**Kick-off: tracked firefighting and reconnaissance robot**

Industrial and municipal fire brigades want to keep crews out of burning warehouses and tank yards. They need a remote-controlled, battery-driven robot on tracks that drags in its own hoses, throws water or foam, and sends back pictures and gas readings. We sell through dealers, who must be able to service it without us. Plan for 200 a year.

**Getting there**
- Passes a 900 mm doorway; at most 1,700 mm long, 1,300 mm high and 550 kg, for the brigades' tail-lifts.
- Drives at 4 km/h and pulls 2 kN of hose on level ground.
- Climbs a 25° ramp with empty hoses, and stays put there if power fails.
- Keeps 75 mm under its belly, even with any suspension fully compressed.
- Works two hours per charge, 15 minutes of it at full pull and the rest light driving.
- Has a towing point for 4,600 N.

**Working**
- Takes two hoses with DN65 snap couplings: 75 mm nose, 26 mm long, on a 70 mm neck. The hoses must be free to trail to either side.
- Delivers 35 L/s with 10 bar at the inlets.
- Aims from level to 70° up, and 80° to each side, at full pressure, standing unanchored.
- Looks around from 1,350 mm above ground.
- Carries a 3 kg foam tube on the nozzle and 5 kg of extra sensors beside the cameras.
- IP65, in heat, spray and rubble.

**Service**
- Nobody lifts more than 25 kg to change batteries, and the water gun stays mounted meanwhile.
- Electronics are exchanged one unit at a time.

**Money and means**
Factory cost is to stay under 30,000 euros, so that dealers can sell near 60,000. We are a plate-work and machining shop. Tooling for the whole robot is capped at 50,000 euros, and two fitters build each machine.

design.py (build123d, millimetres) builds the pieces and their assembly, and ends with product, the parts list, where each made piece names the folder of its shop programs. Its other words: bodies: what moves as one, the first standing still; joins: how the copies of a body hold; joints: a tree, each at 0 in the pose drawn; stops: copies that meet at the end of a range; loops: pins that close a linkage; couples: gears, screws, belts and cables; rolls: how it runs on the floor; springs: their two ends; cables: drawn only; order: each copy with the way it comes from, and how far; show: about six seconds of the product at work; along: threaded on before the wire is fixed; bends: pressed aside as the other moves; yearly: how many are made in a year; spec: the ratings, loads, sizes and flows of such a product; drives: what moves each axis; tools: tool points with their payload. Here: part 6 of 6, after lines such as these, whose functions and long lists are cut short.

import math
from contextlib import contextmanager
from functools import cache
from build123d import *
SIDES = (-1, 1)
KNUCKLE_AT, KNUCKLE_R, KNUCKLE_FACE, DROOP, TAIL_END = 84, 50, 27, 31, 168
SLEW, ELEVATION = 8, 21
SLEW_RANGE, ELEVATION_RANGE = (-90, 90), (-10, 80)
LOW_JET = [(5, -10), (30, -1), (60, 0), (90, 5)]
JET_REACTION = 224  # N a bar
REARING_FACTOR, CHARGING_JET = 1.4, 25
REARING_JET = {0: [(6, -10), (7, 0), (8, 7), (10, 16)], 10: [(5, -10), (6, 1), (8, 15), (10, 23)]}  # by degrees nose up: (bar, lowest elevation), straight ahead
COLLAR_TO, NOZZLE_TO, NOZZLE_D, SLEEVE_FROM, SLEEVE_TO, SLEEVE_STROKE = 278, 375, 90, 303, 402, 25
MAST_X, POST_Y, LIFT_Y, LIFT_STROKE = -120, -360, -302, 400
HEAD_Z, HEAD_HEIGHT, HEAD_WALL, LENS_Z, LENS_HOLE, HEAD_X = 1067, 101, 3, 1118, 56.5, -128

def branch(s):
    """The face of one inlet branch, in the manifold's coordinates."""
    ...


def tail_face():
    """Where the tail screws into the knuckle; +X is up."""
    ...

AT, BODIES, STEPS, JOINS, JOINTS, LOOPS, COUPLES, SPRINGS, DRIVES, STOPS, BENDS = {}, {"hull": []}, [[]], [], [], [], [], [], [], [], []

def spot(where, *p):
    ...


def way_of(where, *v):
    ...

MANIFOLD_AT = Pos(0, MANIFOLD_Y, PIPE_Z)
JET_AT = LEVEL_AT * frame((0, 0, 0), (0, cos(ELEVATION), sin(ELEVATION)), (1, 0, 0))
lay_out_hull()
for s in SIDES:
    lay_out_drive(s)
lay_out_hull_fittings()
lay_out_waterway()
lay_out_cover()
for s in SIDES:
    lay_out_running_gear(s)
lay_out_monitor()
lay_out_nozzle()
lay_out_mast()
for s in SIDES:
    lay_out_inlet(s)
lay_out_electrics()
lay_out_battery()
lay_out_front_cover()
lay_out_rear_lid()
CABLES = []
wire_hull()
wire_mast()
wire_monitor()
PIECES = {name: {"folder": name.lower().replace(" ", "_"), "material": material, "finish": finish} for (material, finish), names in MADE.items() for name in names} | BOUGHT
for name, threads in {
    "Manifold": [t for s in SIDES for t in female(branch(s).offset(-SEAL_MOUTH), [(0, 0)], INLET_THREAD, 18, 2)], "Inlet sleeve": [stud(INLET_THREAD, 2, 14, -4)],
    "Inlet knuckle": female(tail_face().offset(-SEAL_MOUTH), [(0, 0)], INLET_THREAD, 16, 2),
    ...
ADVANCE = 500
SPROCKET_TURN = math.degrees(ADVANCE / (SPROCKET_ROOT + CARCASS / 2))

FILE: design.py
product = {
    "name": "Tracked firefighting and reconnaissance robot",
    "yearly": 200,
    "pieces": PIECES, "bodies": BODIES, "joins": JOINS, "joints": JOINTS, "loops": LOOPS, "couples": COUPLES, "springs": SPRINGS, "drives": DRIVES, "stops": STOPS, "bends": BENDS,
    "rolls": {"along": [0, 1, 0], "wheels": []},
    "tools": [{"on": "Nozzle sleeve-1", "at": spot(JET_AT, 0, 0, SLEEVE_TO), "payload_kg": 3}, {"on": "Sensor shelf-1", "at": [22, -320, HEAD_Z + 60], "payload_kg": 5}],  # a foam tube and extra sensors, estimates
    "cables": CABLES,
    "order": STEPS[0],
    "show": [{"move": {"roll": ADVANCE, "left track": SPROCKET_TURN, "right track": SPROCKET_TURN}, "seconds": 1.2}, {"move": {"mast": LIFT_STROKE}, "seconds": 1}, {"move": {"slew": 50, "elevation": 35}, "seconds": 1},
             {"move": {"slew": -60, "elevation": LOW_JET[-1][1] - ELEVATION, "nozzle": SLEEVE_STROKE}, "seconds": 1.2}, {"move": {"slew": -SLEW}, "seconds": 0.6},
             {"move": {"elevation": ELEVATION_RANGE[0] - ELEVATION}, "seconds": 0.4}, {"move": {"slew": 0, "elevation": 0, "nozzle": 0, "mast": 0}, "seconds": 1}],
    "spec": {"grams": 500000, "size": [820, 1470, 1175], "volts": 48, "ip": 65, "run_hours": 2,
             "keep_out": {"lowest_elevation_by_slew": LOW_JET, "lowest_elevation_by_pitch_and_bar": REARING_JET, "rearing_factor": REARING_FACTOR, "charging_elevation": CHARGING_JET},  # the controller's
             "flows": [{"of": "water", "bar": 10, "in": spot(MANIFOLD_AT * branch(s).location * tail_face().location, 0, 0, TAIL_END - KNUCKLE_FACE - 5), "out": spot(JET_AT, 24, 0, NOZZLE_TO - 30)} for s in SIDES],  # out: just inside the 4.5 mm ring round the baffle
             "loads": [{"on": "Nozzle body-1", "newtons": 10 * JET_REACTION, "way": way_of(JET_AT, 0, 0, -1), "at": spot(JET_AT, 0, 0, NOZZLE_TO)},  # the jet's reaction at 10 bar
                       {"on": "Hook block-1", "newtons": 4600, "way": [0, -1, 0]}, {"in": "Main pipe-1", "bar": 10}, {"in": "Manifold-1", "bar": 10}]},
}
